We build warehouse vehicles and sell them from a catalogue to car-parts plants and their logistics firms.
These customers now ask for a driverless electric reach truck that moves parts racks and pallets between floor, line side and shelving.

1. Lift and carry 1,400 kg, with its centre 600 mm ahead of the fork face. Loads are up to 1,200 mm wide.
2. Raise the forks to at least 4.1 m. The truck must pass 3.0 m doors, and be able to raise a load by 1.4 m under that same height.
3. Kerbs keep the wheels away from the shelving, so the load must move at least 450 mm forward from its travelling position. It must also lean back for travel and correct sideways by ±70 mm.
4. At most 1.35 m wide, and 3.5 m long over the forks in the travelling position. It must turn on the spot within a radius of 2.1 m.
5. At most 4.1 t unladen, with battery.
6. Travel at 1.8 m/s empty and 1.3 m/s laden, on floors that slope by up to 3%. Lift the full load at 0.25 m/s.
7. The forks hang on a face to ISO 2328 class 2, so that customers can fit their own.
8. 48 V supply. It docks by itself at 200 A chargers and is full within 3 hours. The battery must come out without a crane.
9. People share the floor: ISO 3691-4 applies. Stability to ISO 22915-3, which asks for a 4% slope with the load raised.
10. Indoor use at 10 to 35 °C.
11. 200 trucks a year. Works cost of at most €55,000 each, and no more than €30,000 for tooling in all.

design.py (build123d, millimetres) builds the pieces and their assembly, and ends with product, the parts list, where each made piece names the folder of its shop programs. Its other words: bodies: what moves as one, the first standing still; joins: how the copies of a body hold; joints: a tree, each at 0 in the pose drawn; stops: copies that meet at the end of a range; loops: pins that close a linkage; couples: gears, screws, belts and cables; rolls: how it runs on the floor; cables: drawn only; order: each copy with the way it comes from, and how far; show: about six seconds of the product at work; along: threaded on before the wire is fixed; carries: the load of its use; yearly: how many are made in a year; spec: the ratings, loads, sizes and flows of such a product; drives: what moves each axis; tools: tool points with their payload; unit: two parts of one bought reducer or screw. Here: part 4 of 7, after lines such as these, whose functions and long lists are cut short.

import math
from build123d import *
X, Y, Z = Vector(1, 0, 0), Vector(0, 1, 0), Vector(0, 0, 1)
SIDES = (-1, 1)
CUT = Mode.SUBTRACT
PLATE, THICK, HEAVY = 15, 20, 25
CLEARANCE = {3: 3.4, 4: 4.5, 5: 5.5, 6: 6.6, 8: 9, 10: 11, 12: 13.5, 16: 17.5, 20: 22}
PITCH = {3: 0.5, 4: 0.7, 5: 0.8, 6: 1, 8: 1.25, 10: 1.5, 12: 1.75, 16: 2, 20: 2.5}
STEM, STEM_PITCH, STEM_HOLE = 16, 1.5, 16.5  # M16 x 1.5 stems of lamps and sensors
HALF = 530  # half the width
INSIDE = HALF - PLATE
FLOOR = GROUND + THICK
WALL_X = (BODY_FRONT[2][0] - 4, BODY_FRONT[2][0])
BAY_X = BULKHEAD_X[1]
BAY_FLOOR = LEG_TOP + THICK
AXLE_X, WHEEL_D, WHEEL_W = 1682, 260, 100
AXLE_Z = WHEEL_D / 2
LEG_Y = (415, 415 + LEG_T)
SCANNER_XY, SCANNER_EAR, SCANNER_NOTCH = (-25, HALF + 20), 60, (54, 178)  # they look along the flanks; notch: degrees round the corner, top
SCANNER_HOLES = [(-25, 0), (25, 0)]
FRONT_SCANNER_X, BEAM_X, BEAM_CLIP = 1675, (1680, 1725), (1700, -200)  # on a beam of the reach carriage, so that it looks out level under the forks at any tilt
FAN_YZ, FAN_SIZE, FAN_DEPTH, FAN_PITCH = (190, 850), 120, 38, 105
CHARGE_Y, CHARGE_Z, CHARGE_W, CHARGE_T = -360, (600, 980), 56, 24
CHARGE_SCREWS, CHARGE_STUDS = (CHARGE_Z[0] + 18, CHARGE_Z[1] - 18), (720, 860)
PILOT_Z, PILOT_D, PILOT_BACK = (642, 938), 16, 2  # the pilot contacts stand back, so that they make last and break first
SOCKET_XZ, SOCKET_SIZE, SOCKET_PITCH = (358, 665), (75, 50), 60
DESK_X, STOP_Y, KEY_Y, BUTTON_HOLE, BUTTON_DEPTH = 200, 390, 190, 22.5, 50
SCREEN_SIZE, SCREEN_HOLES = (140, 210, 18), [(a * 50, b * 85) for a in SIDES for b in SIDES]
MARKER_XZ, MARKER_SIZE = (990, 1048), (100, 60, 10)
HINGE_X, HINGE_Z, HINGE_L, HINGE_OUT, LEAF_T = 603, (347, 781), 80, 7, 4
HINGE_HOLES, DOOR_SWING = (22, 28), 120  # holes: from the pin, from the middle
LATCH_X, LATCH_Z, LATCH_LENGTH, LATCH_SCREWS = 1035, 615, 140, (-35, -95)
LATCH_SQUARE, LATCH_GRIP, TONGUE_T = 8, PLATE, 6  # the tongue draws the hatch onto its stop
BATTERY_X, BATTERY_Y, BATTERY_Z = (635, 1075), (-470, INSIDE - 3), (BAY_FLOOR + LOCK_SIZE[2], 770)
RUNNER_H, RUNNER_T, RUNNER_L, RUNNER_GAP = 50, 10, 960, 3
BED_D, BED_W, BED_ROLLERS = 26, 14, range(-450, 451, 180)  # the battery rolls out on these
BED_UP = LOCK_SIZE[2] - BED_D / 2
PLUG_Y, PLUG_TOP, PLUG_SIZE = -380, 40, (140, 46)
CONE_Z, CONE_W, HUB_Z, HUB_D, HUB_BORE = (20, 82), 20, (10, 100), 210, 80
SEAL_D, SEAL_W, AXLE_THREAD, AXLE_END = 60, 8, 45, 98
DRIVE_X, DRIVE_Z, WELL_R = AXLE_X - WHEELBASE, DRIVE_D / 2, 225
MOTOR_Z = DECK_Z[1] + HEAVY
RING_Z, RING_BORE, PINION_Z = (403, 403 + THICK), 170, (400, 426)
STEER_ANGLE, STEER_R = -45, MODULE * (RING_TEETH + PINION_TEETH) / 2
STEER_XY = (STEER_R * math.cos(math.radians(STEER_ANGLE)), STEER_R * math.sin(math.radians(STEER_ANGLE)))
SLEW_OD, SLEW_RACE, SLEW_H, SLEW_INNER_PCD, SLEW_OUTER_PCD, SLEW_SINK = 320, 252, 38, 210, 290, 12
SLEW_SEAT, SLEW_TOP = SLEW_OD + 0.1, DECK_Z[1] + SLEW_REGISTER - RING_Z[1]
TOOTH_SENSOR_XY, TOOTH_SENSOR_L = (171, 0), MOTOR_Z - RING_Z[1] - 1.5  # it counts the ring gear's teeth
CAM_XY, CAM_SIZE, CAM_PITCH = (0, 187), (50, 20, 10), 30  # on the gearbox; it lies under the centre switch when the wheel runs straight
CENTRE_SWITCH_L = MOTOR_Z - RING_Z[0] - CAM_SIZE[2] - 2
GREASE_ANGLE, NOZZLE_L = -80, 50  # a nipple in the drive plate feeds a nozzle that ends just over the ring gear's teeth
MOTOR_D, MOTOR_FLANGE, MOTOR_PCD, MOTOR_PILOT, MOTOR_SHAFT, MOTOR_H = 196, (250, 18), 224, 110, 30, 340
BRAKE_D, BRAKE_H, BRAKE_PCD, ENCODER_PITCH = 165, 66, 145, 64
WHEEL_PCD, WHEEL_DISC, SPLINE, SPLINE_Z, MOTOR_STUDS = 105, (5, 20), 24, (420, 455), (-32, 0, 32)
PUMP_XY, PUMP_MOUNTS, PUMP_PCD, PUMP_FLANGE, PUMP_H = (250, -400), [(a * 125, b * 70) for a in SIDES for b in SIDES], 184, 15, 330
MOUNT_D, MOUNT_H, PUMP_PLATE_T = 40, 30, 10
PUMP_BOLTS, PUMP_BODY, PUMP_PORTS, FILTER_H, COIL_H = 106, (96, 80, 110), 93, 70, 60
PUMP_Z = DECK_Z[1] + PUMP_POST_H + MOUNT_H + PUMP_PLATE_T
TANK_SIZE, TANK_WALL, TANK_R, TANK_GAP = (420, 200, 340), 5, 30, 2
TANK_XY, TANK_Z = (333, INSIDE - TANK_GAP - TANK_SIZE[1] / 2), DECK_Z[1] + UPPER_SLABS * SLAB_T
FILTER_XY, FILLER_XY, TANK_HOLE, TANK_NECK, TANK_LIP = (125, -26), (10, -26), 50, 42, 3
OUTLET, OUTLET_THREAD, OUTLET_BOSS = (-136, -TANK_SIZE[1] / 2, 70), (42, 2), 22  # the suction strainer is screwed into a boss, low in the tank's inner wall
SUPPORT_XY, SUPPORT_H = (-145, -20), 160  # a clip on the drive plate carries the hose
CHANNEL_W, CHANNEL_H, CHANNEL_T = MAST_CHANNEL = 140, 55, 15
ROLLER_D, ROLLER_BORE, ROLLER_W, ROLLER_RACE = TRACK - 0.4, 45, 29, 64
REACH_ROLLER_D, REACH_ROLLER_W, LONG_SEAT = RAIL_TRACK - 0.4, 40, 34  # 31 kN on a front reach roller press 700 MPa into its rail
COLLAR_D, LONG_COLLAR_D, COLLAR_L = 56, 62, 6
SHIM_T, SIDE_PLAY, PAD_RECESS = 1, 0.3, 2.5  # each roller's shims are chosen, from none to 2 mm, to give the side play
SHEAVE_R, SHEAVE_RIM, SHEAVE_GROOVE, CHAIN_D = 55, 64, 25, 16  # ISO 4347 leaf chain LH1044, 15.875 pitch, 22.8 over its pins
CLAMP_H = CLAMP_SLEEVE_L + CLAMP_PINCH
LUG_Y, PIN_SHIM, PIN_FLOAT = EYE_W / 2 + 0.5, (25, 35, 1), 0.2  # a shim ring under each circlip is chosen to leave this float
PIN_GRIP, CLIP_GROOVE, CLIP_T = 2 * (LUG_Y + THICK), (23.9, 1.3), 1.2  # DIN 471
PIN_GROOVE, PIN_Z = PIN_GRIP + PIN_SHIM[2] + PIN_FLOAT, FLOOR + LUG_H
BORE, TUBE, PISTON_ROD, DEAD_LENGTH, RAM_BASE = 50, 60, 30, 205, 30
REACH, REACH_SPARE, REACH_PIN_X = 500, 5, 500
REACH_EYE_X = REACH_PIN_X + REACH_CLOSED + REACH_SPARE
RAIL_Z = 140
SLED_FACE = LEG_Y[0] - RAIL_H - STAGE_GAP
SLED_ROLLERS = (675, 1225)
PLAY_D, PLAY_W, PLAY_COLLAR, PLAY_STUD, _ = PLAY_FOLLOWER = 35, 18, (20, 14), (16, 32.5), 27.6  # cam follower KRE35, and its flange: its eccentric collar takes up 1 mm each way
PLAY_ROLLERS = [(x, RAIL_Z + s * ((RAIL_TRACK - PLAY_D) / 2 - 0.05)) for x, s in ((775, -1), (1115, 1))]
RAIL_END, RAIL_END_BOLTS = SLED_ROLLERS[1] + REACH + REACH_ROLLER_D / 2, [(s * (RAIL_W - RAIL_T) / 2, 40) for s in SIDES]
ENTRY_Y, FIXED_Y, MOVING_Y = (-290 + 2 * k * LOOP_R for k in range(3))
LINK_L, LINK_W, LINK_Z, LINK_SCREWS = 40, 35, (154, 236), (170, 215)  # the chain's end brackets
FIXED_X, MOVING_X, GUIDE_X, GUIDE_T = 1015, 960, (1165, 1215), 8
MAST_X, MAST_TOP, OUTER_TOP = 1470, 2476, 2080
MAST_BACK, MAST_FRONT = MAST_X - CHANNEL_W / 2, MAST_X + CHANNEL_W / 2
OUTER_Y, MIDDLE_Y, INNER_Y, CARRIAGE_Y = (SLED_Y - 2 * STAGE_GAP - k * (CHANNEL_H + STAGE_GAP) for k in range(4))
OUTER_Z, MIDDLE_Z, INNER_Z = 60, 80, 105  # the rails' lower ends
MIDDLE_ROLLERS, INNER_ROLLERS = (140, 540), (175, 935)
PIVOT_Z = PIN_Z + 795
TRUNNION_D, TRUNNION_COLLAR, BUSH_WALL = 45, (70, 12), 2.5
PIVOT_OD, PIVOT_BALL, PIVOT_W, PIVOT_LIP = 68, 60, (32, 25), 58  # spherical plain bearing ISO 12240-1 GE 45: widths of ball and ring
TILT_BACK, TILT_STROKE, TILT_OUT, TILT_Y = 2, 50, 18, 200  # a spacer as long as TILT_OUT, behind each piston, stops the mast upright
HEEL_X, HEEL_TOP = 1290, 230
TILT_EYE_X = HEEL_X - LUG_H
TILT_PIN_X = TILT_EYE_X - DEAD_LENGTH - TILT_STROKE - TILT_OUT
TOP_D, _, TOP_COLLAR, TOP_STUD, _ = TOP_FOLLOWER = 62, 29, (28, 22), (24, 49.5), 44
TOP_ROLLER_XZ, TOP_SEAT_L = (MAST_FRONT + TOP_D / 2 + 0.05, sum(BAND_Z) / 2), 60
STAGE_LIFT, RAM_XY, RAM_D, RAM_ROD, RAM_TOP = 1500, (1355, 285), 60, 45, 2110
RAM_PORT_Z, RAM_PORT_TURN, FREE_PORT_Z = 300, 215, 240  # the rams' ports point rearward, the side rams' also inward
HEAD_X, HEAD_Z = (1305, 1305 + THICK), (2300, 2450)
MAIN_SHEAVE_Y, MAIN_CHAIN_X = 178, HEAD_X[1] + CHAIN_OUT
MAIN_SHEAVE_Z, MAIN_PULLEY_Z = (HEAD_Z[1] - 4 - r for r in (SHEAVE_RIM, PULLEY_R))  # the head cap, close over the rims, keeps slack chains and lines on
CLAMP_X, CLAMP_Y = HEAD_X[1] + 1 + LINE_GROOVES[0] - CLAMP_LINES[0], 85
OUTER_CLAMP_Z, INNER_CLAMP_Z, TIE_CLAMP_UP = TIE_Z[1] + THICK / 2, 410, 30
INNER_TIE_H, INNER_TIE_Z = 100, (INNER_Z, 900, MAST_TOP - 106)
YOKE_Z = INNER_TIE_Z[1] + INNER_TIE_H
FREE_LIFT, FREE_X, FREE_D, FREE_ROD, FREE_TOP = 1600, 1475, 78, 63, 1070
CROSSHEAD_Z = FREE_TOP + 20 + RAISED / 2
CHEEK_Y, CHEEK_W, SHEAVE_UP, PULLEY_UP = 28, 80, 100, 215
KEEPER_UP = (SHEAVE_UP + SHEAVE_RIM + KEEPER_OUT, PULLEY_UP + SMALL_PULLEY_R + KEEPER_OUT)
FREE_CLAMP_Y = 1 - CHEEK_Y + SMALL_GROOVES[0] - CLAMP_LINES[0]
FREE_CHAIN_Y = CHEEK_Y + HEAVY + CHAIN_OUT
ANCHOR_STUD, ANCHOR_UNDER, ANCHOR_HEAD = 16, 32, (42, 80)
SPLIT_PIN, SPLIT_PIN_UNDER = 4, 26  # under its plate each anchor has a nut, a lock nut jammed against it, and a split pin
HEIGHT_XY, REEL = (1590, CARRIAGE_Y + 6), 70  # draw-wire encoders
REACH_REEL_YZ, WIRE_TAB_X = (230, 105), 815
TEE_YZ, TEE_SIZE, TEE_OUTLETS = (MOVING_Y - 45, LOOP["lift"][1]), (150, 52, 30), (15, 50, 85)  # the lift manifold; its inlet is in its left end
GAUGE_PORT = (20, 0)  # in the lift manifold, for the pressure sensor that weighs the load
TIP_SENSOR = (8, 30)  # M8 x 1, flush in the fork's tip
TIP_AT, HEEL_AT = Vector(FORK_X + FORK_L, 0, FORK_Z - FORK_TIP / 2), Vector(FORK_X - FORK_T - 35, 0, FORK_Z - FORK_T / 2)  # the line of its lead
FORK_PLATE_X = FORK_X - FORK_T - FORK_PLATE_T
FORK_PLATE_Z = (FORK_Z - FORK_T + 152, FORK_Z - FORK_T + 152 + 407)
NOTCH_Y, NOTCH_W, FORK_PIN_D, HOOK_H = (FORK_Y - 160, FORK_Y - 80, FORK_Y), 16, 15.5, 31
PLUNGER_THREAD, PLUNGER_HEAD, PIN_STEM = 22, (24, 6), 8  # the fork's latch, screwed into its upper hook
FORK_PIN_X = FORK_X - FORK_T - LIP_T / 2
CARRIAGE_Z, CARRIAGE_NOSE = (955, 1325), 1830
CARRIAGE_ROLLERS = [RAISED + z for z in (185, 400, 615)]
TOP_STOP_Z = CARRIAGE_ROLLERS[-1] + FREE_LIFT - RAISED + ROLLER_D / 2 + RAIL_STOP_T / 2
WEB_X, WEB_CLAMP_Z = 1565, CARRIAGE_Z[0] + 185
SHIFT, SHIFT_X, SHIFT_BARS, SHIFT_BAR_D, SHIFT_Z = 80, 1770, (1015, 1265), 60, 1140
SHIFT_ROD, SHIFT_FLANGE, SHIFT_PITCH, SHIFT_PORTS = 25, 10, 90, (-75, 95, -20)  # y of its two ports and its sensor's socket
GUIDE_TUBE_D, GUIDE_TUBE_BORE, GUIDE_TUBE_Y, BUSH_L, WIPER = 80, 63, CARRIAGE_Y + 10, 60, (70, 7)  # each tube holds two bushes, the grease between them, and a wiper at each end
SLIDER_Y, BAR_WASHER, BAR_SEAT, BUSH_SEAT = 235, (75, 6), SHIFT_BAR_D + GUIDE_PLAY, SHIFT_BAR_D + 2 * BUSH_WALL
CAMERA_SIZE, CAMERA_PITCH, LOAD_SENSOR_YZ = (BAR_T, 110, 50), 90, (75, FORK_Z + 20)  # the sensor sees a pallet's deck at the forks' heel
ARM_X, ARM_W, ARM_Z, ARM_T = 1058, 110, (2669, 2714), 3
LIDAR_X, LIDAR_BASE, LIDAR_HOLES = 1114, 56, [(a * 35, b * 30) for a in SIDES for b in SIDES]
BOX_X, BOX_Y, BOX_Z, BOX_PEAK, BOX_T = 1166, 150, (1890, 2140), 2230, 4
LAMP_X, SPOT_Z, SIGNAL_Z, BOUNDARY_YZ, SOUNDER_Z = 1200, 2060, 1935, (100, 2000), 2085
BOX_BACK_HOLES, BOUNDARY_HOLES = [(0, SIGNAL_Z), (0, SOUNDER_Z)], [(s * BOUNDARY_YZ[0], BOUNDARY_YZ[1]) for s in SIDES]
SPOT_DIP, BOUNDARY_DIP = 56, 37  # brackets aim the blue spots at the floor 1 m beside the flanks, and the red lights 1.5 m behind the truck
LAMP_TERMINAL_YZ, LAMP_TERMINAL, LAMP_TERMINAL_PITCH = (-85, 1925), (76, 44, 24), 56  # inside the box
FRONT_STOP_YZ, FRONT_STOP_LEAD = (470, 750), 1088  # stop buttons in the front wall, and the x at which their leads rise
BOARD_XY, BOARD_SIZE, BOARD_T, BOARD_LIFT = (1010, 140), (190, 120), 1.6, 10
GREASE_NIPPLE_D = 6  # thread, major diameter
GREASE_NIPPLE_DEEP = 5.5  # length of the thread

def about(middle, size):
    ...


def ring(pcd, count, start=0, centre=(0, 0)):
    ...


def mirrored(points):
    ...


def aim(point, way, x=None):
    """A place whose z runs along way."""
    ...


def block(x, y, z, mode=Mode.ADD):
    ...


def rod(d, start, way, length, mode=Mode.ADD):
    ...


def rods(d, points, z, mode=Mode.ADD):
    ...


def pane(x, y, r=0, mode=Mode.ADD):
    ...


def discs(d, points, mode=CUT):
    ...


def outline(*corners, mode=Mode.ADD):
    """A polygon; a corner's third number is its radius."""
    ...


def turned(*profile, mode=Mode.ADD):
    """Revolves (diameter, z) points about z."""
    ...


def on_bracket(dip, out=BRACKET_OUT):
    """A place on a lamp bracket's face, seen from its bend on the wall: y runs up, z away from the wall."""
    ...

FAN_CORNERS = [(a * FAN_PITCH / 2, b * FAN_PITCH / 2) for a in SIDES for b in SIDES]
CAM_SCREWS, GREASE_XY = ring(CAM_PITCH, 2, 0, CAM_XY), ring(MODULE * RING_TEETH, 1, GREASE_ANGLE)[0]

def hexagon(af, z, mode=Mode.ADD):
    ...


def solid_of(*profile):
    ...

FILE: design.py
def make_battery_plug():
    with BuildPart() as plug:
        block(*[about(0, size + 0.06) for size in PLUG_SIZE], (-25, 0))
        block(*[about(0, size + 10) for size in PLUG_SIZE], (0, PLUG_TOP))
    return plug.part


def make_charge_plate():
    with BuildPart() as plate:
        block((-CHARGE_T + 4, 0), about(0, CHARGE_W), CHARGE_Z)
        for z in CHARGE_SCREWS:
            rod(CLEARANCE[6], (0, 0, z), -X, CHARGE_T, CUT)
        for z in CHARGE_STUDS:
            rod(22, (0, 0, z), X, PLATE + 4)
            block((-CHARGE_T, 8 - CHARGE_T), about(0, CHARGE_W - 12), about(z, 120), CUT)
            rod(10, (-CHARGE_T, 0, z), X, CHARGE_T + PLATE + 4, CUT)
        for z in PILOT_Z:
            rod(PILOT_D - 2, (0, 0, z), X, PLATE + 4)
            rod(PILOT_D, (-CHARGE_T, 0, z), X, 8, CUT)
            rod(6, (-CHARGE_T, 0, z), X, CHARGE_T + PLATE + 4, CUT)
    return plate.part


def make_pilot_contact():
    with BuildPart() as contact:
        rod(PILOT_D, (8 - CHARGE_T, 0, 0), -X, 8 - PILOT_BACK)
        rod(6, (8 - CHARGE_T, 0, 0), X, CHARGE_T + PLATE - 4)
        rod(10, (PLATE + 4, 0, 0), X, 6)
    return contact.part


def make_charge_contact():
    with BuildPart() as contact:
        block((-CHARGE_T, 8 - CHARGE_T), about(0, CHARGE_W - 12), about(0, 120))
        rod(10, (-CHARGE_T, 0, 0), X, CHARGE_T + PLATE + 4)
        rod(18, (PLATE + 4, 0, 0), X, 10)
    return contact.part


def make_service_socket():
    with BuildPart() as socket:
        with BuildSketch():
            RectangleRounded(*SOCKET_SIZE, 6)
            discs(CLEARANCE[5], ring(SOCKET_PITCH, 2))
        extrude(amount=4)
        block(about(0, 44), about(0, 42), (4, 14))
        rod(26, (0, 0, 0), -Z, PLATE + 5)
    return socket.part


def make_scanner():
    with BuildPart() as scanner:
        turned((0, 0), (104, 0), (104, 48), (76, 52), (96, 92), (100, 92), (100, 100), (90, 104), (0, 104))
        rods(6, SCANNER_HOLES, (0, 14), CUT)
    return scanner.part


def make_lidar_base():
    with BuildPart() as base:
        with BuildSketch():
            RectangleRounded(106, 106, 14)
        extrude(amount=LIDAR_BASE)
        rods(5, LIDAR_HOLES, (0, 12), CUT)
    return base.part


def make_lidar_head():
    return solid_of((0, 0), (72, 0), (72, 8), (62, 10), (66, 54), (58, 60), (0, 60))


def make_lamp(d, high):
    return solid_of((0, -12), (STEM, -12), (STEM, 0), (d, 0), (d, 0.7 * high), (0.8 * d, 0.9 * high), (0.4 * d, high), (0, high))


def make_stem_sensor(length):
    with BuildPart() as sensor:
        rod(STEM, (0, 0, 0), -Z, length)
        hexagon(22, (0, 6))
    return sensor.part


def make_pallet_camera():
    with BuildPart() as camera:
        block(about(0, CAMERA_SIZE[0]), about(0, CAMERA_SIZE[1]), (-CAMERA_SIZE[2], 0))
        rods(CLEARANCE[6], ring(CAMERA_PITCH, 2, 90), (-CAMERA_SIZE[2], 0), CUT)
        for y in (-30, 0, 30):
            rod(14, (CAMERA_SIZE[0] / 2, y, 12 - CAMERA_SIZE[2]), -X, 2, CUT)
    return camera.part


def make_panel_device(*head):
    """A 22 mm panel device: its head's profile above the panel."""
    return solid_of((0, -BUTTON_DEPTH), (20, -BUTTON_DEPTH), (20, -18), (22, -18), (22, 0), *head)


def make_marker_lamp():
    with BuildPart() as lamp:
        with BuildSketch():
            SlotOverall(*MARKER_SIZE[:2])
        extrude(amount=MARKER_SIZE[2])
        fillet(lamp.edges().group_by(Axis.Z)[-1], 7)
        rod(22, (0, 0, 0), -Z, 18)
    return lamp.part

def make_screen():
    with BuildPart() as screen:
        with BuildSketch():
            RectangleRounded(*SCREEN_SIZE[:2], 8)
        extrude(amount=SCREEN_SIZE[2])
        block(about(0, 90), about(0, 156), (SCREEN_SIZE[2] - 1.5, SCREEN_SIZE[2]), CUT)
        rods(4, SCREEN_HOLES, (0, 10), CUT)
    return screen.part


def make_fan(depth, hole):
    with BuildPart() as fan:
        with BuildSketch():
            RectangleRounded(FAN_SIZE, FAN_SIZE, 6)
            Circle(FAN_SIZE / 2 - 3, mode=CUT)
            Circle(22)
            with PolarLocations(39, 7):
                Rectangle(42, 4, rotation=20)
            discs(hole, FAN_CORNERS)
        extrude(amount=depth)
    return fan.part


def hinge_leaf(side):
    """A leaf about the pin at the origin; it lies on y = HINGE_OUT."""
    block((side * 7, side * 31), (HINGE_OUT - LEAF_T, HINGE_OUT), about(0, HINGE_L))
    for z in about(0, 2 * HINGE_HOLES[1]):
        rod(CLEARANCE[5], (side * HINGE_HOLES[0], 0, z), Y, HINGE_OUT, CUT)


def make_fixed_leaf():
    swing, face = math.radians(-DOOR_SWING), HINGE_OUT - LEAF_T
    opened = [(x * math.cos(swing) - face * math.sin(swing), x * math.sin(swing) + face * math.cos(swing)) for x in (7.5, 14)]
    with BuildPart() as leaf:
        hinge_leaf(-1)
        for z in ((-HINGE_L / 2, -20), (20, HINGE_L / 2)):
            rods(13, [(0, 0)], z)
            block((-8, 0), (face, 6.4), z)
        rods(6, [(0, 0)], about(0, HINGE_L))
        with BuildSketch():
            outline(*opened, (-14, face), (-7.5, face), (-7.5, -4))
        extrude(amount=18, both=True)
    return leaf.part


def make_moving_leaf():
    with BuildPart() as leaf:
        hinge_leaf(1)
        rods(13, [(0, 0)], about(0, 39.8))
        block((0, 8), (HINGE_OUT - LEAF_T, 6.4), about(0, 39.8))
        rods(6.1, [(0, 0)], about(0, HINGE_L), CUT)
    return leaf.part


def make_latch_housing():
    with BuildPart() as housing:
        with BuildSketch():
            pane(about(0, 32), (20 - LATCH_LENGTH, 20), 8)
        extrude(amount=8)
        rod(22, (0, 0, 0), -Z, LATCH_GRIP - 0.1)
        rods(12.1, [(0, 0)], (-LATCH_GRIP, 8), CUT)
        rods(4, [(0, z) for z in LATCH_SCREWS], (0, 7), CUT)
    return housing.part


def make_latch_handle():
    end = 0.1 - LATCH_GRIP - TONGUE_T
    with BuildPart() as handle:
        with BuildSketch(Plane.XY.offset(8.1)):
            Circle(13)
            pane(about(0, 20), (30 - LATCH_LENGTH, 0), 6)
        extrude(amount=9)
        rods(12, [(0, 0)], (-LATCH_GRIP, 9))
        block(about(0, LATCH_SQUARE), about(0, LATCH_SQUARE), (end, 0))
        rods(6, [(0, 0)], (end, end + 12), CUT)
    return handle.part


# ---- Where the copies stand
def lengthwise(y, t):
    """A pair of plates drawn in (x, z), from y outward on each side."""
    return [Plane.XZ.offset(y).location, Plane.XZ.offset(-y - t).location]


def crosswise(x):
    """A plate drawn in (y, z), from x forward."""
    return Plane.YZ.offset(x).location


def both_sides(y, z, t):
    """A flat piece of the left side, and the same turned over for the right."""
    return [Pos(0, -y, z + t) * Rot(180, 0, 0), Pos(0, y, z)]


def down(points, z):
    return [Pos(x, y, z) for x, y in points]


def up(points, z):
    return [aim((x, y, z), -Z) for x, y in points]


def outward(points, y):
    return [aim((x, s * y, z), s * Y, X) for s in SIDES for x, z in points]


def rearward(points, x):
    return [aim((x, y, z), -X, -Y) for y, z in points]


def within(places, *inner):
    return [at * place for at in places for place in inner]


def rails(y, z):
    return [Pos(MAST_X, -y, z), Pos(MAST_X, y, z) * Rot(0, 0, 180)]


OVER = Rot(180, 0, 0)
HATCH, FAR_SIDE = Plane.XZ.offset(HALF).location, lengthwise(INSIDE, PLATE)[1]
AXLES = outward([(AXLE_X, AXLE_Z)], LEG_Y[1])
DRIVE, STEERING = Pos(DRIVE_X, 0, 0), Pos(DRIVE_X + STEER_XY[0], STEER_XY[1], 0) * Rot(0, 0, STEER_ANGLE)
DRIVE_AXLE, MOTOR, BRAKE = aim((DRIVE_X, 0, DRIVE_Z), Y, X), DRIVE * Pos(0, 0, MOTOR_Z), DRIVE * Pos(0, 0, MOTOR_Z + MOTOR_H)
PUMP, TANK = Pos(*PUMP_XY, PUMP_Z), Pos(*TANK_XY, TANK_Z)
TANK_HOLES, TANK_BOSS = within([TANK], *down([FILTER_XY, FILLER_XY], TANK_SIZE[2])), TANK * aim(OUTLET, -Y, X)
STRAINER, SUPPORT = TANK_BOSS * Pos(0, 0, OUTLET_BOSS), MOTOR * Pos(SUPPORT_XY) * Rot(0, 0, 90)
LATCH, LIDAR = HATCH * Pos(LATCH_X, LATCH_Z), Pos(LIDAR_X, 0, ARM_Z[1])
HINGES = [Pos(HINGE_X, -HALF - HINGE_OUT, z) for z in HINGE_Z]
CROSSHEAD = Pos(FREE_X, 0, CROSSHEAD_Z)
SHIFTER = aim((SHIFT_X, CARRIAGE_Y + SHIFT_FLANGE, SHIFT_Z), -Y, X)
REACH_REEL, HEIGHT_REEL = aim((BAY_X, *REACH_REEL_YZ), X, Y), Pos(*HEIGHT_XY, OUTER_Z) * Rot(0, 0, 90)
TEE, = rearward([TEE_YZ], HEEL_X)
ROLLERS = [*outward([(x, RAIL_Z) for x in SLED_ROLLERS], SLED_FACE), *outward([(MAST_X, z) for z in MIDDLE_ROLLERS], MIDDLE_Y),
           *outward([(MAST_X, z) for z in INNER_ROLLERS], INNER_Y), *outward([(MAST_X, z) for z in CARRIAGE_ROLLERS], CARRIAGE_Y)]
SHEAVES = [*[aim((HEAD_X[1], s * MAIN_SHEAVE_Y, MAIN_SHEAVE_Z), X) for s in SIDES], *outward([(FREE_X, CROSSHEAD_Z + SHEAVE_UP)], CHEEK_Y + HEAVY)]
JOURNALS = ROLLERS + SHEAVES
PULLEYS = [aim((HEAD_X[1], 0, MAIN_PULLEY_Z), X), aim((FREE_X, -CHEEK_Y, CROSSHEAD_Z + PULLEY_UP), Y)]
KEEPERS = [*outward([(FREE_X, CROSSHEAD_Z + KEEPER_UP[0])], CHEEK_Y + HEAVY), aim((FREE_X, -CHEEK_Y, CROSSHEAD_Z + KEEPER_UP[1]), Y)]
PIVOTS = outward([(MAST_X, PIVOT_Z)], OUTER_Y + TRUNNION_COLLAR[1] + PIVOT_W[0] / 2)
RAMS = [Pos(RAM_XY[0], s * RAM_XY[1], OUTER_Z) * Rot(0, 0, s * RAM_PORT_TURN) for s in SIDES]
REACH_RAILS = [aim((BAY_X, s * LEG_Y[0], RAIL_Z), X, s * Z) for s in SIDES]
RAIL_ENDS = within(REACH_RAILS, Pos(0, 0, RAIL_END - BAY_X))
RUNNERS = [aim((x + s * RUNNER_GAP, sum(BATTERY_Y) / 2, BAY_FLOOR), -s * X, -s * Y) for x, s in zip(BATTERY_X, SIDES)]
BED = within(RUNNERS, *[Pos(x, BED_UP) for x in BED_ROLLERS])
CHAIN_ENDS = [Pos(FIXED_X, FIXED_Y), Pos(MOVING_X, MOVING_Y) * Rot(0, 0, 180)]
SCANNERS = [*down(mirrored([SCANNER_XY]), FLOOR), Pos(FRONT_SCANNER_X, 0, FLOOR)]
FRONT_STOPS = [aim((WALL_X[1], s * FRONT_STOP_YZ[0], FRONT_STOP_YZ[1]), X) for s in SIDES]
TOOTH_SENSOR, PRESSURE_SENSOR, LOAD_SENSOR = MOTOR * Pos(TOOTH_SENSOR_XY), TEE * Pos(*GAUGE_PORT, TEE_SIZE[2]), aim((FORK_PLATE_X, *LOAD_SENSOR_YZ), X)
SHIMS = within(ROLLERS[:4], Pos(0, 0, COLLAR_L + LONG_SEAT)) + within(ROLLERS[4:], Pos(0, 0, COLLAR_L + ROLLER_W))
PADS = within(SHIMS, Pos(0, 0, SHIM_T)) + within(SHEAVES, Pos(0, 0, COLLAR_L + LONG_SEAT))
PLAYS = outward(PLAY_ROLLERS, SLED_FACE)
TOP_ROLLERS = within(outward([TOP_ROLLER_XZ], OUTER_Y - CHANNEL_H), OVER)
CENTRE_SWITCH = MOTOR * Pos(CAM_XY)
GUIDE_TUBES = [aim((SHIFT_X, 0, z), Y, s * Z) for z, s in zip(SHIFT_BARS, SIDES)]  # the lower one's nipple points down, the upper one's up
NIPPLES = [MOTOR * Pos(GREASE_XY), *within(GUIDE_TUBES, aim((GUIDE_TUBE_D / 2, 0, 0), X))]
CLAMPS = [Pos(CLAMP_X, -CLAMP_Y, OUTER_CLAMP_Z), aim((CLAMP_X, CLAMP_Y, INNER_CLAMP_Z), -Z, X),
          aim((MAST_BACK, FREE_CLAMP_Y, INNER_TIE_Z[1] + TIE_CLAMP_UP), -Z, Y), aim((WEB_X, FREE_CLAMP_Y, WEB_CLAMP_Z), Z, Y)]
CLAMP_TOPS = within(CLAMPS, aim((0, CLAMP_H, 0), Y))
# Cylinder eyes: reach rear and front, the tilt cylinders' rear, their front
EYES = [(REACH_PIN_X, 0), (REACH_EYE_X, 0), *[(x, s * TILT_Y) for x in (TILT_PIN_X, TILT_EYE_X) for s in SIDES]]
LUGS = [aim((x, y + s * (LUG_Y + THICK / 2), PIN_Z), -Y, X if x != TILT_EYE_X else Z) for x, y in EYES for s in SIDES]
PINS = [aim((x, y - way * PIN_GRIP / 2, PIN_Z), way * Y, X) for (x, y), way in zip(EYES, (1, 1, -1, 1, 1, -1))]
ANCHORS = [*down(mirrored([(MAIN_CHAIN_X, MAIN_SHEAVE_Y + SHEAVE_R)]), OUTER_TOP), *down(mirrored([(MAIN_CHAIN_X, MAIN_SHEAVE_Y - SHEAVE_R)]), INNER_Z),
           *down(mirrored([(FREE_X - SHEAVE_R, FREE_CHAIN_Y)]), YOKE_Z + THICK), *down(mirrored([(FREE_X + SHEAVE_R, FREE_CHAIN_Y)]), CARRIAGE_Z[0] + THICK)]
SPLIT_PINS = [at * aim((s * ANCHOR_STUD / 2, 0, -THICK - SPLIT_PIN_UNDER), s * X, Y) for at, s in zip(ANCHORS, [-1] * 4 + [1] * 4)]
BAR_ENDS = outward([(SHIFT_X, z) for z in SHIFT_BARS], SLIDER_Y + HEAVY)
BRACKETS, DIPS = [aim((LAMP_X, s * BOX_Y, SPOT_Z), s * Y, -s * X) for s in SIDES] + rearward(BOUNDARY_HOLES, BOX_X), [SPOT_DIP] * 2 + [BOUNDARY_DIP] * 2
FLOOR_LAMPS, SIGNALS, BOX_BACK = [at * on_bracket(dip) for at, dip in zip(BRACKETS, DIPS)], outward([(LAMP_X, SIGNAL_Z)], BOX_Y), rearward(BOX_BACK_HOLES, BOX_X)
STEMS = FLOOR_LAMPS + SIGNALS + BOX_BACK
HINGE_SCREWS = {side: [HATCH * Pos(HINGE_X + side * HINGE_HOLES[0], z + s * HINGE_HOLES[1]) for z in HINGE_Z for s in SIDES] for side in SIDES}
RAIL_STOPS = [aim((MAST_X, s * (INNER_Y - CHANNEL_T), TOP_STOP_Z), -s * Y, X) for s in SIDES]
TILT_CLOSED, SLEW_Z = DEAD_LENGTH + TILT_STROKE, RING_Z[1]


def at_each(piece, places):
    return [place * piece for place in places]


# ---- The product
ORANGE, BLACK, ZINC, S355 = "#e2620a paint", "#26282b paint", "zinc steel", "structural steel S355"


def made(material, finish, *names):
    return {name: {"folder": name.lower().replace(" ", "_").replace("-", "_"), "material": material, "finish": finish} for name in names}


def standard(size, *names):
    return {name: {"bought": size} for name in names}


def bought(what, finish, grams, *threads, material="steel"):
    return {"bought": what, "finish": finish, "material": material, "grams": grams, **({"threads": [t for group in threads for t in group]} if threads else {})}


def tapped(d, points, z, male=False, pitch=None):
    return [{"male": male, "d": d, "pitch": pitch or PITCH[d], "from": [x, y, z[0]], "to": [x, y, z[1]]} for x, y in points]


def stud(d, z, pitch=None):
    return tapped(d, [(0, 0)], z, True, pitch)


def n(name, *numbers):
    """Copies of a piece by number; n("Lug", 3, 8) is Lug-3 to Lug-8, and n("Lug", 2) the first two."""
    first, last = numbers if len(numbers) == 2 else (1, numbers[0] if numbers else 1)
    return [f"{name}-{k}" for k in range(first, last + 1)]


def one(*names):
    return [f"{name}-1" for name in names]


MIDDLE = [(0, 0)]
ROLLER_NAME = "sealed mast roller ball bearing 45 x 109.6 x 36"  # picked to suit each rolled channel from sizes 0.5 apart; the middle one is drawn
REACH_ROLLER_NAME = "sealed track roller bearing 45 x 129.6 x 40, full complement of cylindrical rollers, static rating 130 kN"
SHEAVE_NAME = "leaf chain sheave for LH1044 with sealed ball bearing 45 x 94 x 34, 25 between flanges"
PIVOT_NAME, BED_NAME = "spherical plain bearing GE 45 UK-2RS, 45 x 68 x 32, maintenance-free", "stud track roller with ball bearing, 26 x 14, M10"
FORK_NAME = "forged fork ISO 2328 class 2B, 80 x 40 x 1150, 700 kg at 600 mm, drilled for its latch and a tip sensor"
PLUNGER_NAME = "fork latch: index plunger M22 x 1.5 with knob, stroke 14"
TAPER, GEARBOX = "tapered roller bearing ISO 355 3DB, 50 x 90 x 21.75", "upright drive gearbox 20:1, helical and spiral bevel, 2,500 kg wheel load"
TRACTION, STEER_MOTOR = "AC traction motor 48 V 6 kW, 28 N m, 2,300 rpm, with temperature sensor", "steering servo motor 48 V 0.6 kW with 60:1 planetary gear, 100 N m, absolute encoder"
SLEWING, BRAKE_NAME, WHEEL_NAME = "sealed four-point slewing bearing 170 x 320 x 45, with centring diameters", "spring-applied brake 60 N m, 24 V, 165 x 66, with varistor for fast switching", "polyurethane drive wheel 343 x 135"
REACH_NAME, TILT_NAME = (f"hydraulic cylinder 50/30 x {stroke}, spherical eyes for 25 mm pins, side ports, 180 bar" for stroke in (REACH + 2 * REACH_SPARE, f"{TILT_STROKE} with an {TILT_OUT} mm slotted spacer behind the piston"))
RAM_NAME, FREE_NAME = (f"single-acting hydraulic lift cylinder {d} x {stroke}, with hose-burst valve, 180 bar" for d, stroke in ((RAM_ROD, STAGE_LIFT), (FREE_ROD, FREE_LIFT // 2)))
SHIFT_NAME, PLAY_NAME = "hydraulic cylinder 50/25 x 160, rear flange, with position sensor, 180 bar", "eccentric cam follower bearing KRE35, 35 x 18, M16 x 1.5"
TOP_NAME, IO_NAME = "eccentric cam follower bearing KRE62, 62 x 29, M24 x 1.5", "sealed safety I/O module with CANopen Safety and Ethernet switch, 24 V"
HINGE_NAME, LATCH_NAME = "cabinet hinge 80 x 62 with 120 degree stop", "lockable quarter-turn compression latch 32 x 140, with detents at both ends"
LIDAR_NAME, CHARGE_NAME = "navigation lidar, 360 degrees, 24 V 10 W, Ethernet", "charging contact plate, two poles and two pilots, 48 V 200 A"
LAMP_STEM, PANEL_STEM = stud(STEM, (0, -12), STEM_PITCH), stud(22, (0, -18), 1.5)

pieces = {
    **made(S355, ORANGE, "Rear floor", "Rear shell", "Bulkhead", "Deck", "Hatch side", "Plain side", "Bay floor", "Front wall", "Shelf", "Leg plate", "Leg top", "Leg sole", "Fender",
           "Reach rail", "Left reach rail", "Runner", "Hood post", "Pump post", "Hatch stop", "Tank chock", "Stub axle"),
    **made("mild steel S235", ORANGE, "Counterweight", "Upper counterweight", "Hose tray", "Chain post", "Air duct"),
    **made(S355, BLACK, "Lug", "Drive plate", "Pump plate", "Reach side", "Reach floor", "Reach bridge", "Hose guide", "Block seat", "Pivot block", "Outer rail", "Outer foot", "Heel plate",
           "Mast tie", "Tie web", "Top tie", "Middle rail", "Middle foot", "Head plate", "Head gusset", "Head cap", "Inner rail", "Inner foot", "Inner tie", "Ram yoke", "Crosshead base",
           "Crosshead post", "Crosshead cheek", "Carriage side", "Carriage web", "Anchor plate", "Fork plate", "Left fork plate", "Lower fork bar", "Upper fork bar", "Slider cheek", "Backrest post",
           "Backrest rail", "Backrest slat", "Wheel hub", "Hub cap", "Journal", "Long journal", "Trunnion", "Rail end", "Scanner beam", "Tie cheek", "Anchor block", "Top roller seat", "Guide tube"),
    **made("mild steel S235", BLACK, "Pole plate", "Pole", "Lidar arm", "Lamp box", "Lamp box lid", "Wire tab", "Sensor tab", "Outer clamp bracket", "Inner clamp bracket", "Spot bracket", "Boundary bracket"),
    **made(S355, "blackened steel", "Anti-tip block", "Rail stop", "Bar washer"),
    **made("mild steel S235", ZINC, "Battery lock", "Centre cam"), **made(S355, ZINC, "Tongue"), **made("steel DC01", ZINC, "Tank strap"), **made("steel DC01", "steel", "Pad shim"),
    **made("steel DC01", "#33363b paint", "Hatch"), **made("steel DC01", ORANGE, "Rear cover", "Wheel cover"),
    **made("steel C45", "blackened steel", "Ring gear", "Pinion"), **made("alloy steel 42CrMo4", ZINC, "Pin"), **made("hardened shaft steel", "chrome", "Guide bar"),
    **made("phosphor bronze", "bronze", "Side pad"), **made("acetal (POM)", "black plastic", "Hose pulley", "Crosshead pulley", "Hose clamp"), **made("HDPE", "white plastic", "Tank"),
    **made("ABS", "#e2620a plastic", "Hood"), **made("stainless steel 304", "stainless steel", "Grille"), **made("acrylic", "#c4c8cc plastic", "Gauge window"),
    **made("aluminium 5052-H32", "aluminium", "Panel"), **made("aluminium 6063-T6", "aluminium", "Heat sink"), **made("FR4", "green", "Valve board"),
    **standard("ISO4017 M16x110", "Block bolt"), **standard("ISO4017 M16x45", "Drive plate bolt"),
    **standard("ISO4017 M12x30", "Wheel bolt"), **standard("ISO4017 M10x35", "Rail end bolt"), **standard("ISO4017 M10x25", "Backrest bolt"),
    **standard("ISO4762 M12x40", "Motor screw"), **standard("ISO4762 M12x30", "Anti-tip screw"), **standard("ISO4762 M10x60", "Ring gear screw"),
    **standard("ISO4762 M10x55", "Lock screw"), **standard("ISO4762 M10x40", "Rail stop screw", "Slewing screw"), **standard("ISO4762 M10x30", "Pump screw"),
    **standard("ISO4762 M8x100", "Valve screw"), **standard("ISO4762 M8x80", "Brake screw"), **standard("ISO4762 M8x30", "Steering screw"),
    **standard("ISO4762 M8x25", "Pump motor screw", "Shift screw"), **standard("ISO4762 M8x20", "Pump mount screw", "Pole screw", "Panel screw"), **standard("ISO4762 M8x16", "Strap screw"),
    **standard("ISO4762 M6x60", "Camera screw"), **standard("ISO4762 M6x40", "Manifold screw"), **standard("ISO4762 M6x30", "Charging screw", "Scanner screw", "Clamp screw"),
    **standard("ISO4762 M4x30", "Duct fan screw"), **standard("ISO10642 M6x20", "Sink screw", "Cam screw"),
    **standard("ISO4762 M5x16", "Reel screw"), **standard("ISO4762 M5x12", "Lidar screw", "Web screw", "Unit screw"), **standard("ISO4762 M4x12", "Encoder screw", "Screen screw"),
    **standard("ISO4762 M3x6", "Board screw"), **standard("ISO10642 M12x40", "Ram screw"), **standard("ISO10642 M8x30", "Foot screw"), **standard("ISO10642 M8x20", "Pad screw", "Bar screw"),
    **standard("ISO7380 M6x16", "Hub cap screw", "Hood screw"), **standard("ISO7380 M6x12", "Cover screw"), **standard("ISO7380 M6x10", "Tongue screw"),
    **standard("ISO7380 M5x16", "Hinge screw", "Chain end screw", "Terminal screw"), **standard("ISO7380 M5x12", "Socket screw"), **standard("ISO7380 M5x10", "Bracket screw"), **standard("ISO7380 M4x12", "Fan screw"),
    **standard("ISO7380 M4x10", "Grille screw"), **standard("ISO7380 M4x8", "Latch screw"),
    **standard("ISO4032 M16", "Anchor nut"), **standard("ISO4035 M16", "Anchor lock nut", "Anchor top nut"), **standard("ISO4035 M16x1.5", "Play nut"), **standard("ISO4035 M24x1.5", "Top roller nut"),
    **standard("ISO7040 M16", "Shift nut"), **standard("ISO7040 M5", "Hinge nut"), **standard("ISO10511 M4", "Grille nut"),
    "Stem nut": bought("hex lock nut M16x1.5, 19 across flats, 2.8 high", "nickel", 3, tapped(STEM, MIDDLE, (0, 2.8), pitch=STEM_PITCH), material="brass"),
    "Circlip": {**bought("shaft circlip DIN 471 25 x 1.2, groove 23.9 x 1.3", "blackened steel", 2, material="spring steel"), "flexible": True},
    "Split pin": {**bought("opened split pin ISO1234 4 x 25, in 16 mm pin, zinc-plated steel", ZINC, 2.924, material="mild steel"), "set": True},
    "Grease nipple": bought("grease nipple M6, DIN 71412 A, straight", ZINC, 3.1, stud(GREASE_NIPPLE_D, (-GREASE_NIPPLE_DEEP, 0)), material="zinc steel"),
    "Grease nozzle": bought("lubricating nozzle tube 6 x 1.5 x 50, M6", "brass", 9, stud(6, (NOZZLE_L, NOZZLE_L - 10)), material="brass"),
    "Pin shim": bought("shim ring 25 x 35 x 1, steel, DIN 988", "steel", 4),
    "Pinion key": bought("parallel key DIN 6885 8 x 7 x 22", "steel", 9),
    "Buffer": bought("rubber buffer 30 x 20, M8 stud", "black rubber", 35, stud(8, (0, -10)), material="rubber NR"),
    "Pump mount": bought("rubber buffer 40 x 30, M8 stud and tapped hole", "black rubber", 80, stud(8, (0, -18)), tapped(8, MIDDLE, (MOUNT_H, MOUNT_H - 12)), material="rubber NR"),
    "Load tyre": bought("press-on polyurethane tyre 260 x 100 on a steel band of 210", "#3a3330 rubber", 4200, material="polyurethane on steel"),
    "Bearing cup": bought(TAPER, "ground steel", 178), "Bearing cone": bought(TAPER, "ground steel", 362),
    "Cone spacer": bought("spacer ring 50 x 60 x 22, ground to the end play of its pair of cones", "ground steel", 148),
    "Hub seal": bought("rotary shaft seal 60 x 90 x 8, type A, nbr", "black rubber", 40, material="rubber NBR"),
    "Axle nut": bought("bearing lock nut GUK9 with nylon insert, M45 x 1.5", "steel", 120, tapped(AXLE_THREAD, MIDDLE, (0, 14), pitch=1.5)),
    "Gearbox case": bought(GEARBOX, "#3b3d40 paint", 38000, tapped(10, ring(SLEW_INNER_PCD, 8, 22.5), (RING_Z[0], RING_Z[0] - 20)), tapped(6, CAM_SCREWS, (RING_Z[0], RING_Z[0] - 12)), material="cast iron"),
    "Gearbox input": bought(GEARBOX, "steel", 1400), "Gearbox layshaft": bought(GEARBOX, "steel", 3100),
    "Gearbox output": bought(GEARBOX, "steel", 8500, tapped(12, ring(WHEEL_PCD, 5), (WHEEL_DISC[1], WHEEL_DISC[1] + 20))),
    "Drive wheel": bought(WHEEL_NAME, "#3b3d40 paint", 15000, material="cast iron"), "Drive tyre": bought(WHEEL_NAME, "#b9773f rubber", 5000, material="polyurethane"),
    "Slewing inner ring": bought(SLEWING, "steel", 7800),
    "Slewing outer ring": bought(SLEWING, "steel", 8800, tapped(10, ring(SLEW_OUTER_PCD, 8, 22.5), (SLEW_TOP, SLEW_TOP - 20))),
    "Traction stator": bought(TRACTION, "#55585c paint", 34000, tapped(8, ring(BRAKE_PCD, 3, 90), (MOTOR_H, MOTOR_H - 18))), "Traction rotor": bought(TRACTION, "steel", 16000),
    "Brake body": bought(BRAKE_NAME, ZINC, 5200, tapped(4, ring(ENCODER_PITCH, 2), (BRAKE_H, BRAKE_H - 10))), "Brake disc": bought(BRAKE_NAME, "black linings", 580),
    "Motor encoder": bought("magnetic shaft-end safety encoder, two separate outputs, PL d", "black plastic", 80, material="PA6-GF30"),
    "Steering motor": bought(STEER_MOTOR, "aluminium", 7900), "Steering rotor": bought(STEER_MOTOR, "steel", 1100), "Steering shaft": bought(STEER_MOTOR, "steel", 1400),
    "Pump motor": bought("AC pump motor 48 V 9 kW, 2,200 rpm, with sensor bearing", "#55585c paint", 42000, tapped(10, ring(PUMP_BOLTS, 2, 90), (0, 20))),
    "Gear pump": bought("hydraulic gear pump 16 cm3, SAE A flange, side ports, 210 bar", "aluminium", 3600, material="aluminium"),
    "Return filter": bought("tank-top return filter 10 um, barbed neck", "black plastic", 900, material="PA6-GF30"),
    "Tank boss": bought("spin-weld tank boss M42 x 2, flange 76", "white plastic", 50, tapped(OUTLET_THREAD[0], MIDDLE, (OUTLET_BOSS, -TANK_WALL), pitch=OUTLET_THREAD[1]), material="HDPE"),
    "Suction strainer": bought("screw-in suction strainer 125 um, M42 x 2, with a 32 mm hose tail", "black plastic", 200, stud(OUTLET_THREAD[0], (0, -20), OUTLET_THREAD[1]), material="PA6-GF30"),
    "Strainer seal": {"bought": "ORING 44x3", "material": "rubber NBR"},
    "Suction hose end": bought("oil suction hose DN32, 32 x 40, nbr", "black rubber", 25, material="rubber NBR"),
    "Hose clip": bought("worm-drive hose clip DIN 3017, 32 to 50 x 12", ZINC, 25),
    "Hose support": bought("rubber-lined pipe clip for 40 mm on a hexagon pillar, M10 stud", ZINC, 320, stud(10, (0, -12))),
    "Pressure sensor": bought("two-channel safety pressure transducer 250 bar, 24 V, PL d, M16 x 1.5", "stainless steel", 120, LAMP_STEM),
    "Chain end": bought("end bracket with strain relief for an energy chain 35 x 82, R100", "black plastic", 110,
                        [{"male": False, "d": 5, "pitch": PITCH[5], "from": [0, LINK_W / 2, z], "to": [0, LINK_W / 2 - 10, z]} for z in LINK_SCREWS], material="PA6-GF30"),
    "Tank bush": bought("sealing bush for a 50 mm hole and a 42 mm neck, nbr", "black rubber", 12, material="rubber NBR"),
    "Grommet": bought("cable grommet for an 18 mm hole", "black rubber", 2, material="rubber EPDM"),
    "Lamp grommet": bought("cable grommet for a 10 mm hole", "black rubber", 1, material="rubber EPDM"),
    "Cable clip": bought("screw-in cable clip for 6 mm, M6 stud, rubber-lined", "black plastic", 6, stud(6, (0, -8)), material="PA6"),
    "Mast cable clip": bought("screw-in cable clip for 10 mm, M6 stud, rubber-lined", "black plastic", 7, stud(6, (0, -8)), material="PA6"),
    "Strap liner": bought("self-adhesive foam tape 30 x 10, closed cells, oil-proof", "black rubber", 25, material="foam"),
    "Hood sleeve": bought("flanged spacer sleeve 6.4 x 9 x 5, flange 18", ZINC, 4), "Clamp sleeve": bought("flanged spacer sleeve 6.4 x 9 x 22, flange 15", ZINC, 7),
    "Filler cap": bought("filler and breather cap, barbed neck 42", "red plastic", 90, material="PA6"),
    "Valve block": bought("proportional valve block, four sections, 24 V coils 20 W, relief 180 bar, lift relief 140 bar, load-holding valves", "blackened steel", 14000),
    "Lift manifold": bought("hydraulic manifold, one inlet and three outlets M18 x 1.5, gauge port", ZINC, 1400, tapped(STEM, [GAUGE_PORT], (TEE_SIZE[2], TEE_SIZE[2] - 14), pitch=STEM_PITCH)),
    "Pivot bush": bought(PIVOT_NAME, "blackened steel", 220), "Pivot ball": bought(PIVOT_NAME, "chrome", 220), "Guide bush": bought("wrapped bronze bush with grease pockets, 60.3 x 65 x 60", "bronze", 220),
    "Guide wiper": bought("metal-cased rod wiper 60 x 70 x 7, nbr", "black rubber", 20, material="rubber NBR"),
    "Reach roller ring": bought(REACH_ROLLER_NAME, "ground steel", 450), "Reach roller": bought(REACH_ROLLER_NAME, "ground steel", 2750),
    "Bed stud": bought(BED_NAME, ZINC, 25, stud(10, (0, -RUNNER_T))), "Bed roller": bought(BED_NAME, "ground steel", 35),
    "Roller ring": bought(ROLLER_NAME, "ground steel", 400), "Roller": bought(ROLLER_NAME, "ground steel", 1550),
    "Sheave ring": bought(SHEAVE_NAME, "ground steel", 450), "Sheave": bought(SHEAVE_NAME, "blackened steel", 1300),
    "Play stud": bought(PLAY_NAME, "ground steel", 100, stud(PLAY_STUD[0], (17 - PLAY_STUD[1], -PLAY_STUD[1]), 1.5)), "Play roller": bought(PLAY_NAME, "ground steel", 80),
    "Top roller stud": bought(TOP_NAME, "ground steel", 380, stud(TOP_STUD[0], (25 - TOP_STUD[1], -TOP_STUD[1]), 1.5)), "Top roller": bought(TOP_NAME, "ground steel", 440),
    "Reach barrel": bought(REACH_NAME, BLACK, 5900), "Reach rod": bought(REACH_NAME, "chrome", 4400),
    "Tilt barrel": bought(TILT_NAME, BLACK, 3080), "Tilt rod": bought(TILT_NAME, "chrome", 1850),
    "Lift barrel": bought(RAM_NAME, BLACK, 15000, tapped(12, MIDDLE, (0, 24))),
    "Lift plunger": bought(RAM_NAME, "#6c7075 steel", 17000, tapped(12, MIDDLE, (HEAD_Z[1] - OUTER_Z, HEAD_Z[1] - OUTER_Z - 24))),
    "Free-lift barrel": bought(FREE_NAME, BLACK, 10000, tapped(12, MIDDLE, (0, 24))),
    "Free-lift plunger": bought(FREE_NAME, "chrome", 12500, tapped(12, MIDDLE, (FREE_TOP + 20 - INNER_Z, FREE_TOP - 4 - INNER_Z))),
    "Shift barrel": bought(SHIFT_NAME, BLACK, 3600),
    "Shift rod": bought(SHIFT_NAME, "chrome", 1400, stud(16, (SHIFT_FLANGE + CARRIAGE_Y + SLIDER_Y + 15, SHIFT_FLANGE + CARRIAGE_Y + SLIDER_Y + HEAVY + 23))),
    "Pulley screw": bought("shoulder screw ISO 7379 16 x 40, M12", "blackened steel", 110, stud(12, (0, -18))),
    "Keeper screw": bought("shoulder screw ISO 7379 12 x 30, M10", "blackened steel", 50, stud(10, (0, -16))),
    "Chain anchor": bought("leaf chain anchor bolt LH1044, M16, drilled for a split pin", ZINC, 260, stud(ANCHOR_STUD, (ANCHOR_HEAD[0], -THICK - ANCHOR_UNDER))),
    "Fork": bought(FORK_NAME, BLACK, 39700, [{"male": False, "d": TIP_SENSOR[0], "pitch": 1, "from": list(TIP_AT), "to": list(TIP_AT - TIP_SENSOR[1] * X)}],
                   tapped(PLUNGER_THREAD, [(FORK_PIN_X, 0)], (FORK_PLATE_Z[1] + HOOK_H, FORK_PLATE_Z[1]), pitch=1.5), material="alloy steel 42CrMo4"),
    "Fork latch": bought(PLUNGER_NAME, ZINC, 60, stud(PLUNGER_THREAD, (0, 2 - HOOK_H), 1.5)), "Fork pin": bought(PLUNGER_NAME, ZINC, 80), "Fork spring": bought(PLUNGER_NAME, "steel", 2, material="spring steel"),
    "Tip sensor": bought("photoelectric fork-tip collision sensor M8 x 1, 24 V", "stainless steel", 12, stud(TIP_SENSOR[0], (0, TIP_SENSOR[1] - 2), 1)),
    "Tooth sensor": bought("two-channel gear tooth sensor M16, 24 V", "stainless steel", 90, stud(STEM, (0, -TOOTH_SENSOR_L), STEM_PITCH)),
    "Centre switch": bought("two-channel inductive safety switch M16, 24 V, PL d", "stainless steel", 100, stud(STEM, (0, -CENTRE_SWITCH_L), STEM_PITCH)),
    "Pallet camera": bought("3D pallet camera, 24 V 6 W", "black plastic", 280, material="aluminium"),
    "Load sensor": bought("photoelectric load presence sensor M16, 24 V", "stainless steel", 50, LAMP_STEM),
    "Lidar base": bought(LIDAR_NAME, "#74777b paint", 600, tapped(5, LIDAR_HOLES, (0, 12)), material="aluminium"), "Lidar head": bought(LIDAR_NAME, "#5a1420 plastic", 200, material="PC"),
    "Blue spot": bought("blue LED warning spot, 24 V 9 W, M16 stem", "#2a2fd0 plastic", 150, LAMP_STEM, material="PC"),
    "Signal lamp": bought("three-colour LED signal lamp, 24 V 2 W, M16 stem", "#3fae8c plastic", 70, LAMP_STEM, material="PC"),
    "Boundary light": bought("red LED boundary light, 24 V 6 W, M16 stem", "#c2203c plastic", 80, LAMP_STEM, material="PC"),
    "Obstacle camera": bought("3D obstacle sensor, 24 V 6 W, M16 stem", "black plastic", 160, LAMP_STEM, material="aluminium"),

    "Speaker": bought("voice sounder, 24 V 3 W, M16 stem", "black plastic", 40, LAMP_STEM, material="ABS"),
    "Tilt sensor": bought("inclinometer, 24 V, CAN", "black plastic", 90, material="aluminium"),
    **{name: bought(IO_NAME, "black plastic", 350, material="PA6-GF30") for name in ("Mast box", "Carriage box")},
    "Mast terminal": bought("terminal block with keyed plugs for a hybrid cable: 24 V, CAN, safety bus and Ethernet", "#b8b4a8 plastic", 200, material="PA6-GF30 V0"),
    "Lamp terminal": bought("sealed eight-way distribution box, 24 V", "black plastic", 90, tapped(5, ring(LAMP_TERMINAL_PITCH, 2), (0, 10)), material="PA6-GF30"),
    "Wire encoder": bought("two-channel draw-wire encoder 5 m, 24 V, CANopen Safety", "aluminium", 650, material="aluminium"),
    "Wire eye": bought("draw-wire end stud M6", ZINC, 10, stud(6, (0, -8))),
    "Inverter": bought("AC motor controller 48 V 450 A, CAN, two-channel safe torque off", "#44474c plastic", 4100, material="aluminium"),
    "Steering controller": bought("steering controller 48 V 60 A, CAN, two-channel safe torque off", "#44474c plastic", 1100, material="aluminium"),
    "Converter": bought("isolated DC/DC converter 48 V to 24 V, 500 W, fused outputs", "aluminium", 1300, material="aluminium"),
    "Contactor": bought("contactor 48 V 500 A, 900 A for a minute, mirror contact, 24 V coil with Zener clamp", "black plastic", 900, material="PA6-GF30 V0"),
    "Precharge relay": bought("precharge relay 48 V with 22 ohm 50 W resistor, 24 V coil", "aluminium", 200, material="aluminium"),
    "Safety relay": bought("two-channel safety relay 24 V 6 A, force-guided contacts in series, feedback contact, PL e", "yellow plastic", 200, material="PC V0"),
    "Fuse": bought("fuse holder with 400 A strip fuse", "#b8b4a8 plastic", 250, material="PA6-GF30 V0"),
    "Fuse block": bought("three-way fuse holder, 80 V, with fuses of 5 A, 20 A and 63 A", "#b8b4a8 plastic", 200, material="PA6-GF30 V0"),
    "Navigation computer": bought("fanless navigation computer with Wi-Fi and CAN, 24 V 45 W", "#8a8e94 paint", 2000, material="aluminium"),
    "Safety controller": bought("two-channel safety controller with speed monitor and CANopen Safety, PL e, 24 V 12 W", "yellow plastic", 900, material="PC V0"),
    "Network switch": bought("Ethernet switch, 24 V 5 W", "#3a5a8c paint", 350, material="aluminium"),
    "Standoff": bought("hexagon standoff M3 x 10, male and female", "brass", 2, stud(3, (0, -6)), tapped(3, MIDDLE, (BOARD_LIFT, BOARD_LIFT - 7)), material="brass"),
    "Battery": bought("lithium iron phosphate traction battery 48 V 450 Ah in a steel case with handle and flange, unballasted, with protection, thermistors and charge gauge", "#3d4148 paint", 330000),
    "Battery plug": bought("keyed battery plug DIN 43589, 640 A, with pilot contacts", "black plastic", 800, material="PA6-GF30 V0"),
    "Charging plate": bought(CHARGE_NAME, "black plastic", 700, material="PA6-GF30 V0"), "Charging contact": bought(CHARGE_NAME, "copper", 190, material="copper"),
    "Pilot contact": bought(CHARGE_NAME, "copper", 20, material="copper"),
    "Service socket": bought("service socket with flap, Ethernet and 24 V", "black plastic", 60, material="PA6"),
    "Scanner": bought("safety laser scanner, 270 degrees, 24 V 4 W", "#4a4246 plastic", 700, tapped(6, SCANNER_HOLES, (0, 14)), material="aluminium"),
    "Stop button": bought("emergency stop button 22 mm, 40 mm head, twist release, 2 NC", "red plastic", 60, PANEL_STEM, material="PA6"),
    "Key switch": bought("key switch 22 mm, 48 V 10 A", "chrome", 60, PANEL_STEM, material="zinc"),
    "Start button": bought("lit push button 22 mm, 24 V", "green plastic", 35, PANEL_STEM, material="PA6"),
    "Marker lamp": bought("LED marker lamp 100 x 60, 24 V 2 W, 22 mm stem", "#d9d6d2 plastic", 70, PANEL_STEM, material="PC"),
    "Panel nut": bought("panel nut M22 x 1.5", "black plastic", 3, tapped(22, MIDDLE, (0, 6), pitch=1.5), material="PA6"),
    "Screen": bought("7 inch touch screen, 24 V 8 W", "black plastic", 600, tapped(4, SCREEN_HOLES, (0, 10)), material="aluminium"),
    "Fan": bought("fan 120 x 38, 24 V 6 W", "black plastic", 280, tapped(4, FAN_CORNERS, (0, FAN_DEPTH)), material="PBT-GF30"),
    "Duct fan": bought("fan 120 x 25 with finger guard, 24 V 9 W", "black plastic", 200, material="PBT-GF30"),
    "Fixed leaf": bought(HINGE_NAME, BLACK, 110, material="zinc"), "Moving leaf": bought(HINGE_NAME, BLACK, 80, material="zinc"),
    "Latch housing": bought(LATCH_NAME, "#9a9da2 paint", 200, tapped(4, [(0, z) for z in LATCH_SCREWS], (0, 7)), material="zinc"),
    "Latch handle": bought(LATCH_NAME, "chrome", 160, tapped(6, MIDDLE, (0.1 - LATCH_GRIP - TONGUE_T, 12.1 - LATCH_GRIP - TONGUE_T)), material="zinc"),
}
pieces["Stub axle"]["threads"] = stud(AXLE_THREAD, (AXLE_END, CONE_Z[1]), 1.5)


def counted(names):
    """A copy for each name in turn."""
    return [f"{name}-{names[:k + 1].count(name)}" for k, name in enumerate(names)]


ON_JOURNALS = ["Reach roller"] * 4 + ["Roller"] * (len(ROLLERS) - 4) + ["Sheave"] * len(SHEAVES)
OUTER_RINGS, INNER_RINGS = counted(ON_JOURNALS), counted([f"{name} ring" for name in ON_JOURNALS])
STUBS = counted(["Journal" if name == "Roller" else "Long journal" for name in ON_JOURNALS])
RAIL_PAIR, CLAMP_PARTS, PLUNGER_PARTS = one("Reach rail", "Left reach rail"), ("Hose clamp", "Clamp sleeve", "Clamp screw"), ("Fork latch", "Fork pin", "Fork spring")


def bearings(first, last):
    """What stands fast on these journals."""
    return STUBS[first - 1:last] + INNER_RINGS[first - 1:last] + n("Pad shim", first, min(last, len(ROLLERS))) + n("Side pad", first, last) + n("Pad screw", first, last)


def anchors(first, last):
    return [copy for name in ("Chain anchor", "Anchor top nut", "Anchor nut", "Anchor lock nut", "Split pin") for copy in n(name, first, last)]


def clamps(first, last):
    return [copy for name in CLAMP_PARTS for copy in n(name, first, last)]


def pins(first, last):
    return n("Pin", first, last) + n("Pin shim", first, last) + n("Circlip", first, last)


# Rollers, sheaves and pulleys: the copy, the body that carries it, its place. Track, chain, hose or battery turns them; they are listed as free hinges
CARRIERS = ["reach carriage"] * 4 + ["middle stage"] * 4 + ["inner stage"] * 4 + ["fork carriage"] * 6
IDLERS = [*zip(OUTER_RINGS, CARRIERS + ["middle stage"] * 2 + ["crosshead"] * 2, JOURNALS), *zip(one("Hose pulley", "Crosshead pulley"), ("middle stage", "crosshead"), PULLEYS),
          *zip(n("Play roller", 4), CARRIERS, PLAYS), *zip(n("Top roller", 2), ["outer mast"] * 2, TOP_ROLLERS), *zip(n("Bed roller", len(BED)), ["frame"] * len(BED), BED)]
WHEELS, TILTS = ((1, "right"), (2, "left")), ((1, "right"), (2, "left"))

bodies = {
    "frame": one("Rear floor"),
    "swivel": one("Gearbox case", "Ring gear", "Slewing inner ring", "Centre cam") + n("Ring gear screw", 8) + n("Cam screw", 2),
    "drive wheel": one("Gearbox output", "Drive wheel", "Drive tyre") + n("Wheel bolt", 5),
    "layshaft": one("Gearbox layshaft"), "traction rotor": one("Traction rotor", "Gearbox input", "Brake disc"),
    "pinion": one("Steering shaft", "Pinion", "Pinion key") + ["Circlip-7"], "steering rotor": one("Steering rotor"),
    **{f"{side} wheel": [f"{name}-{k}" for name in ("Wheel hub", "Load tyre", "Hub seal", "Hub cap")] + n("Bearing cup", 2 * k - 1, 2 * k) + n("Hub cap screw", 4 * k - 3, 4 * k) for k, side in WHEELS},
    "reach carriage": one("Reach floor", "Reach bridge", "Hose guide", "Reach rod", "Wire tab", "Wire eye") + n("Reach side", 2) + n("Block seat", 2) + n("Pivot block", 2) + n("Pivot bush", 2) + n("Block bolt", 4)
    + ["Chain end-2"] + n("Chain end screw", 3, 4) + bearings(1, 4) + n("Play stud", 4) + n("Play nut", 4) + n("Lug", 3, 8) + pins(2, 4)
    + ["Scanner beam-1", "Scanner-3", "Cable clip-6"] + n("Scanner screw", 5, 6),
    **{f"{side} tilt {part}": [f"Tilt {part}-{k}"] for k, side in TILTS for part in ("barrel", "rod")},
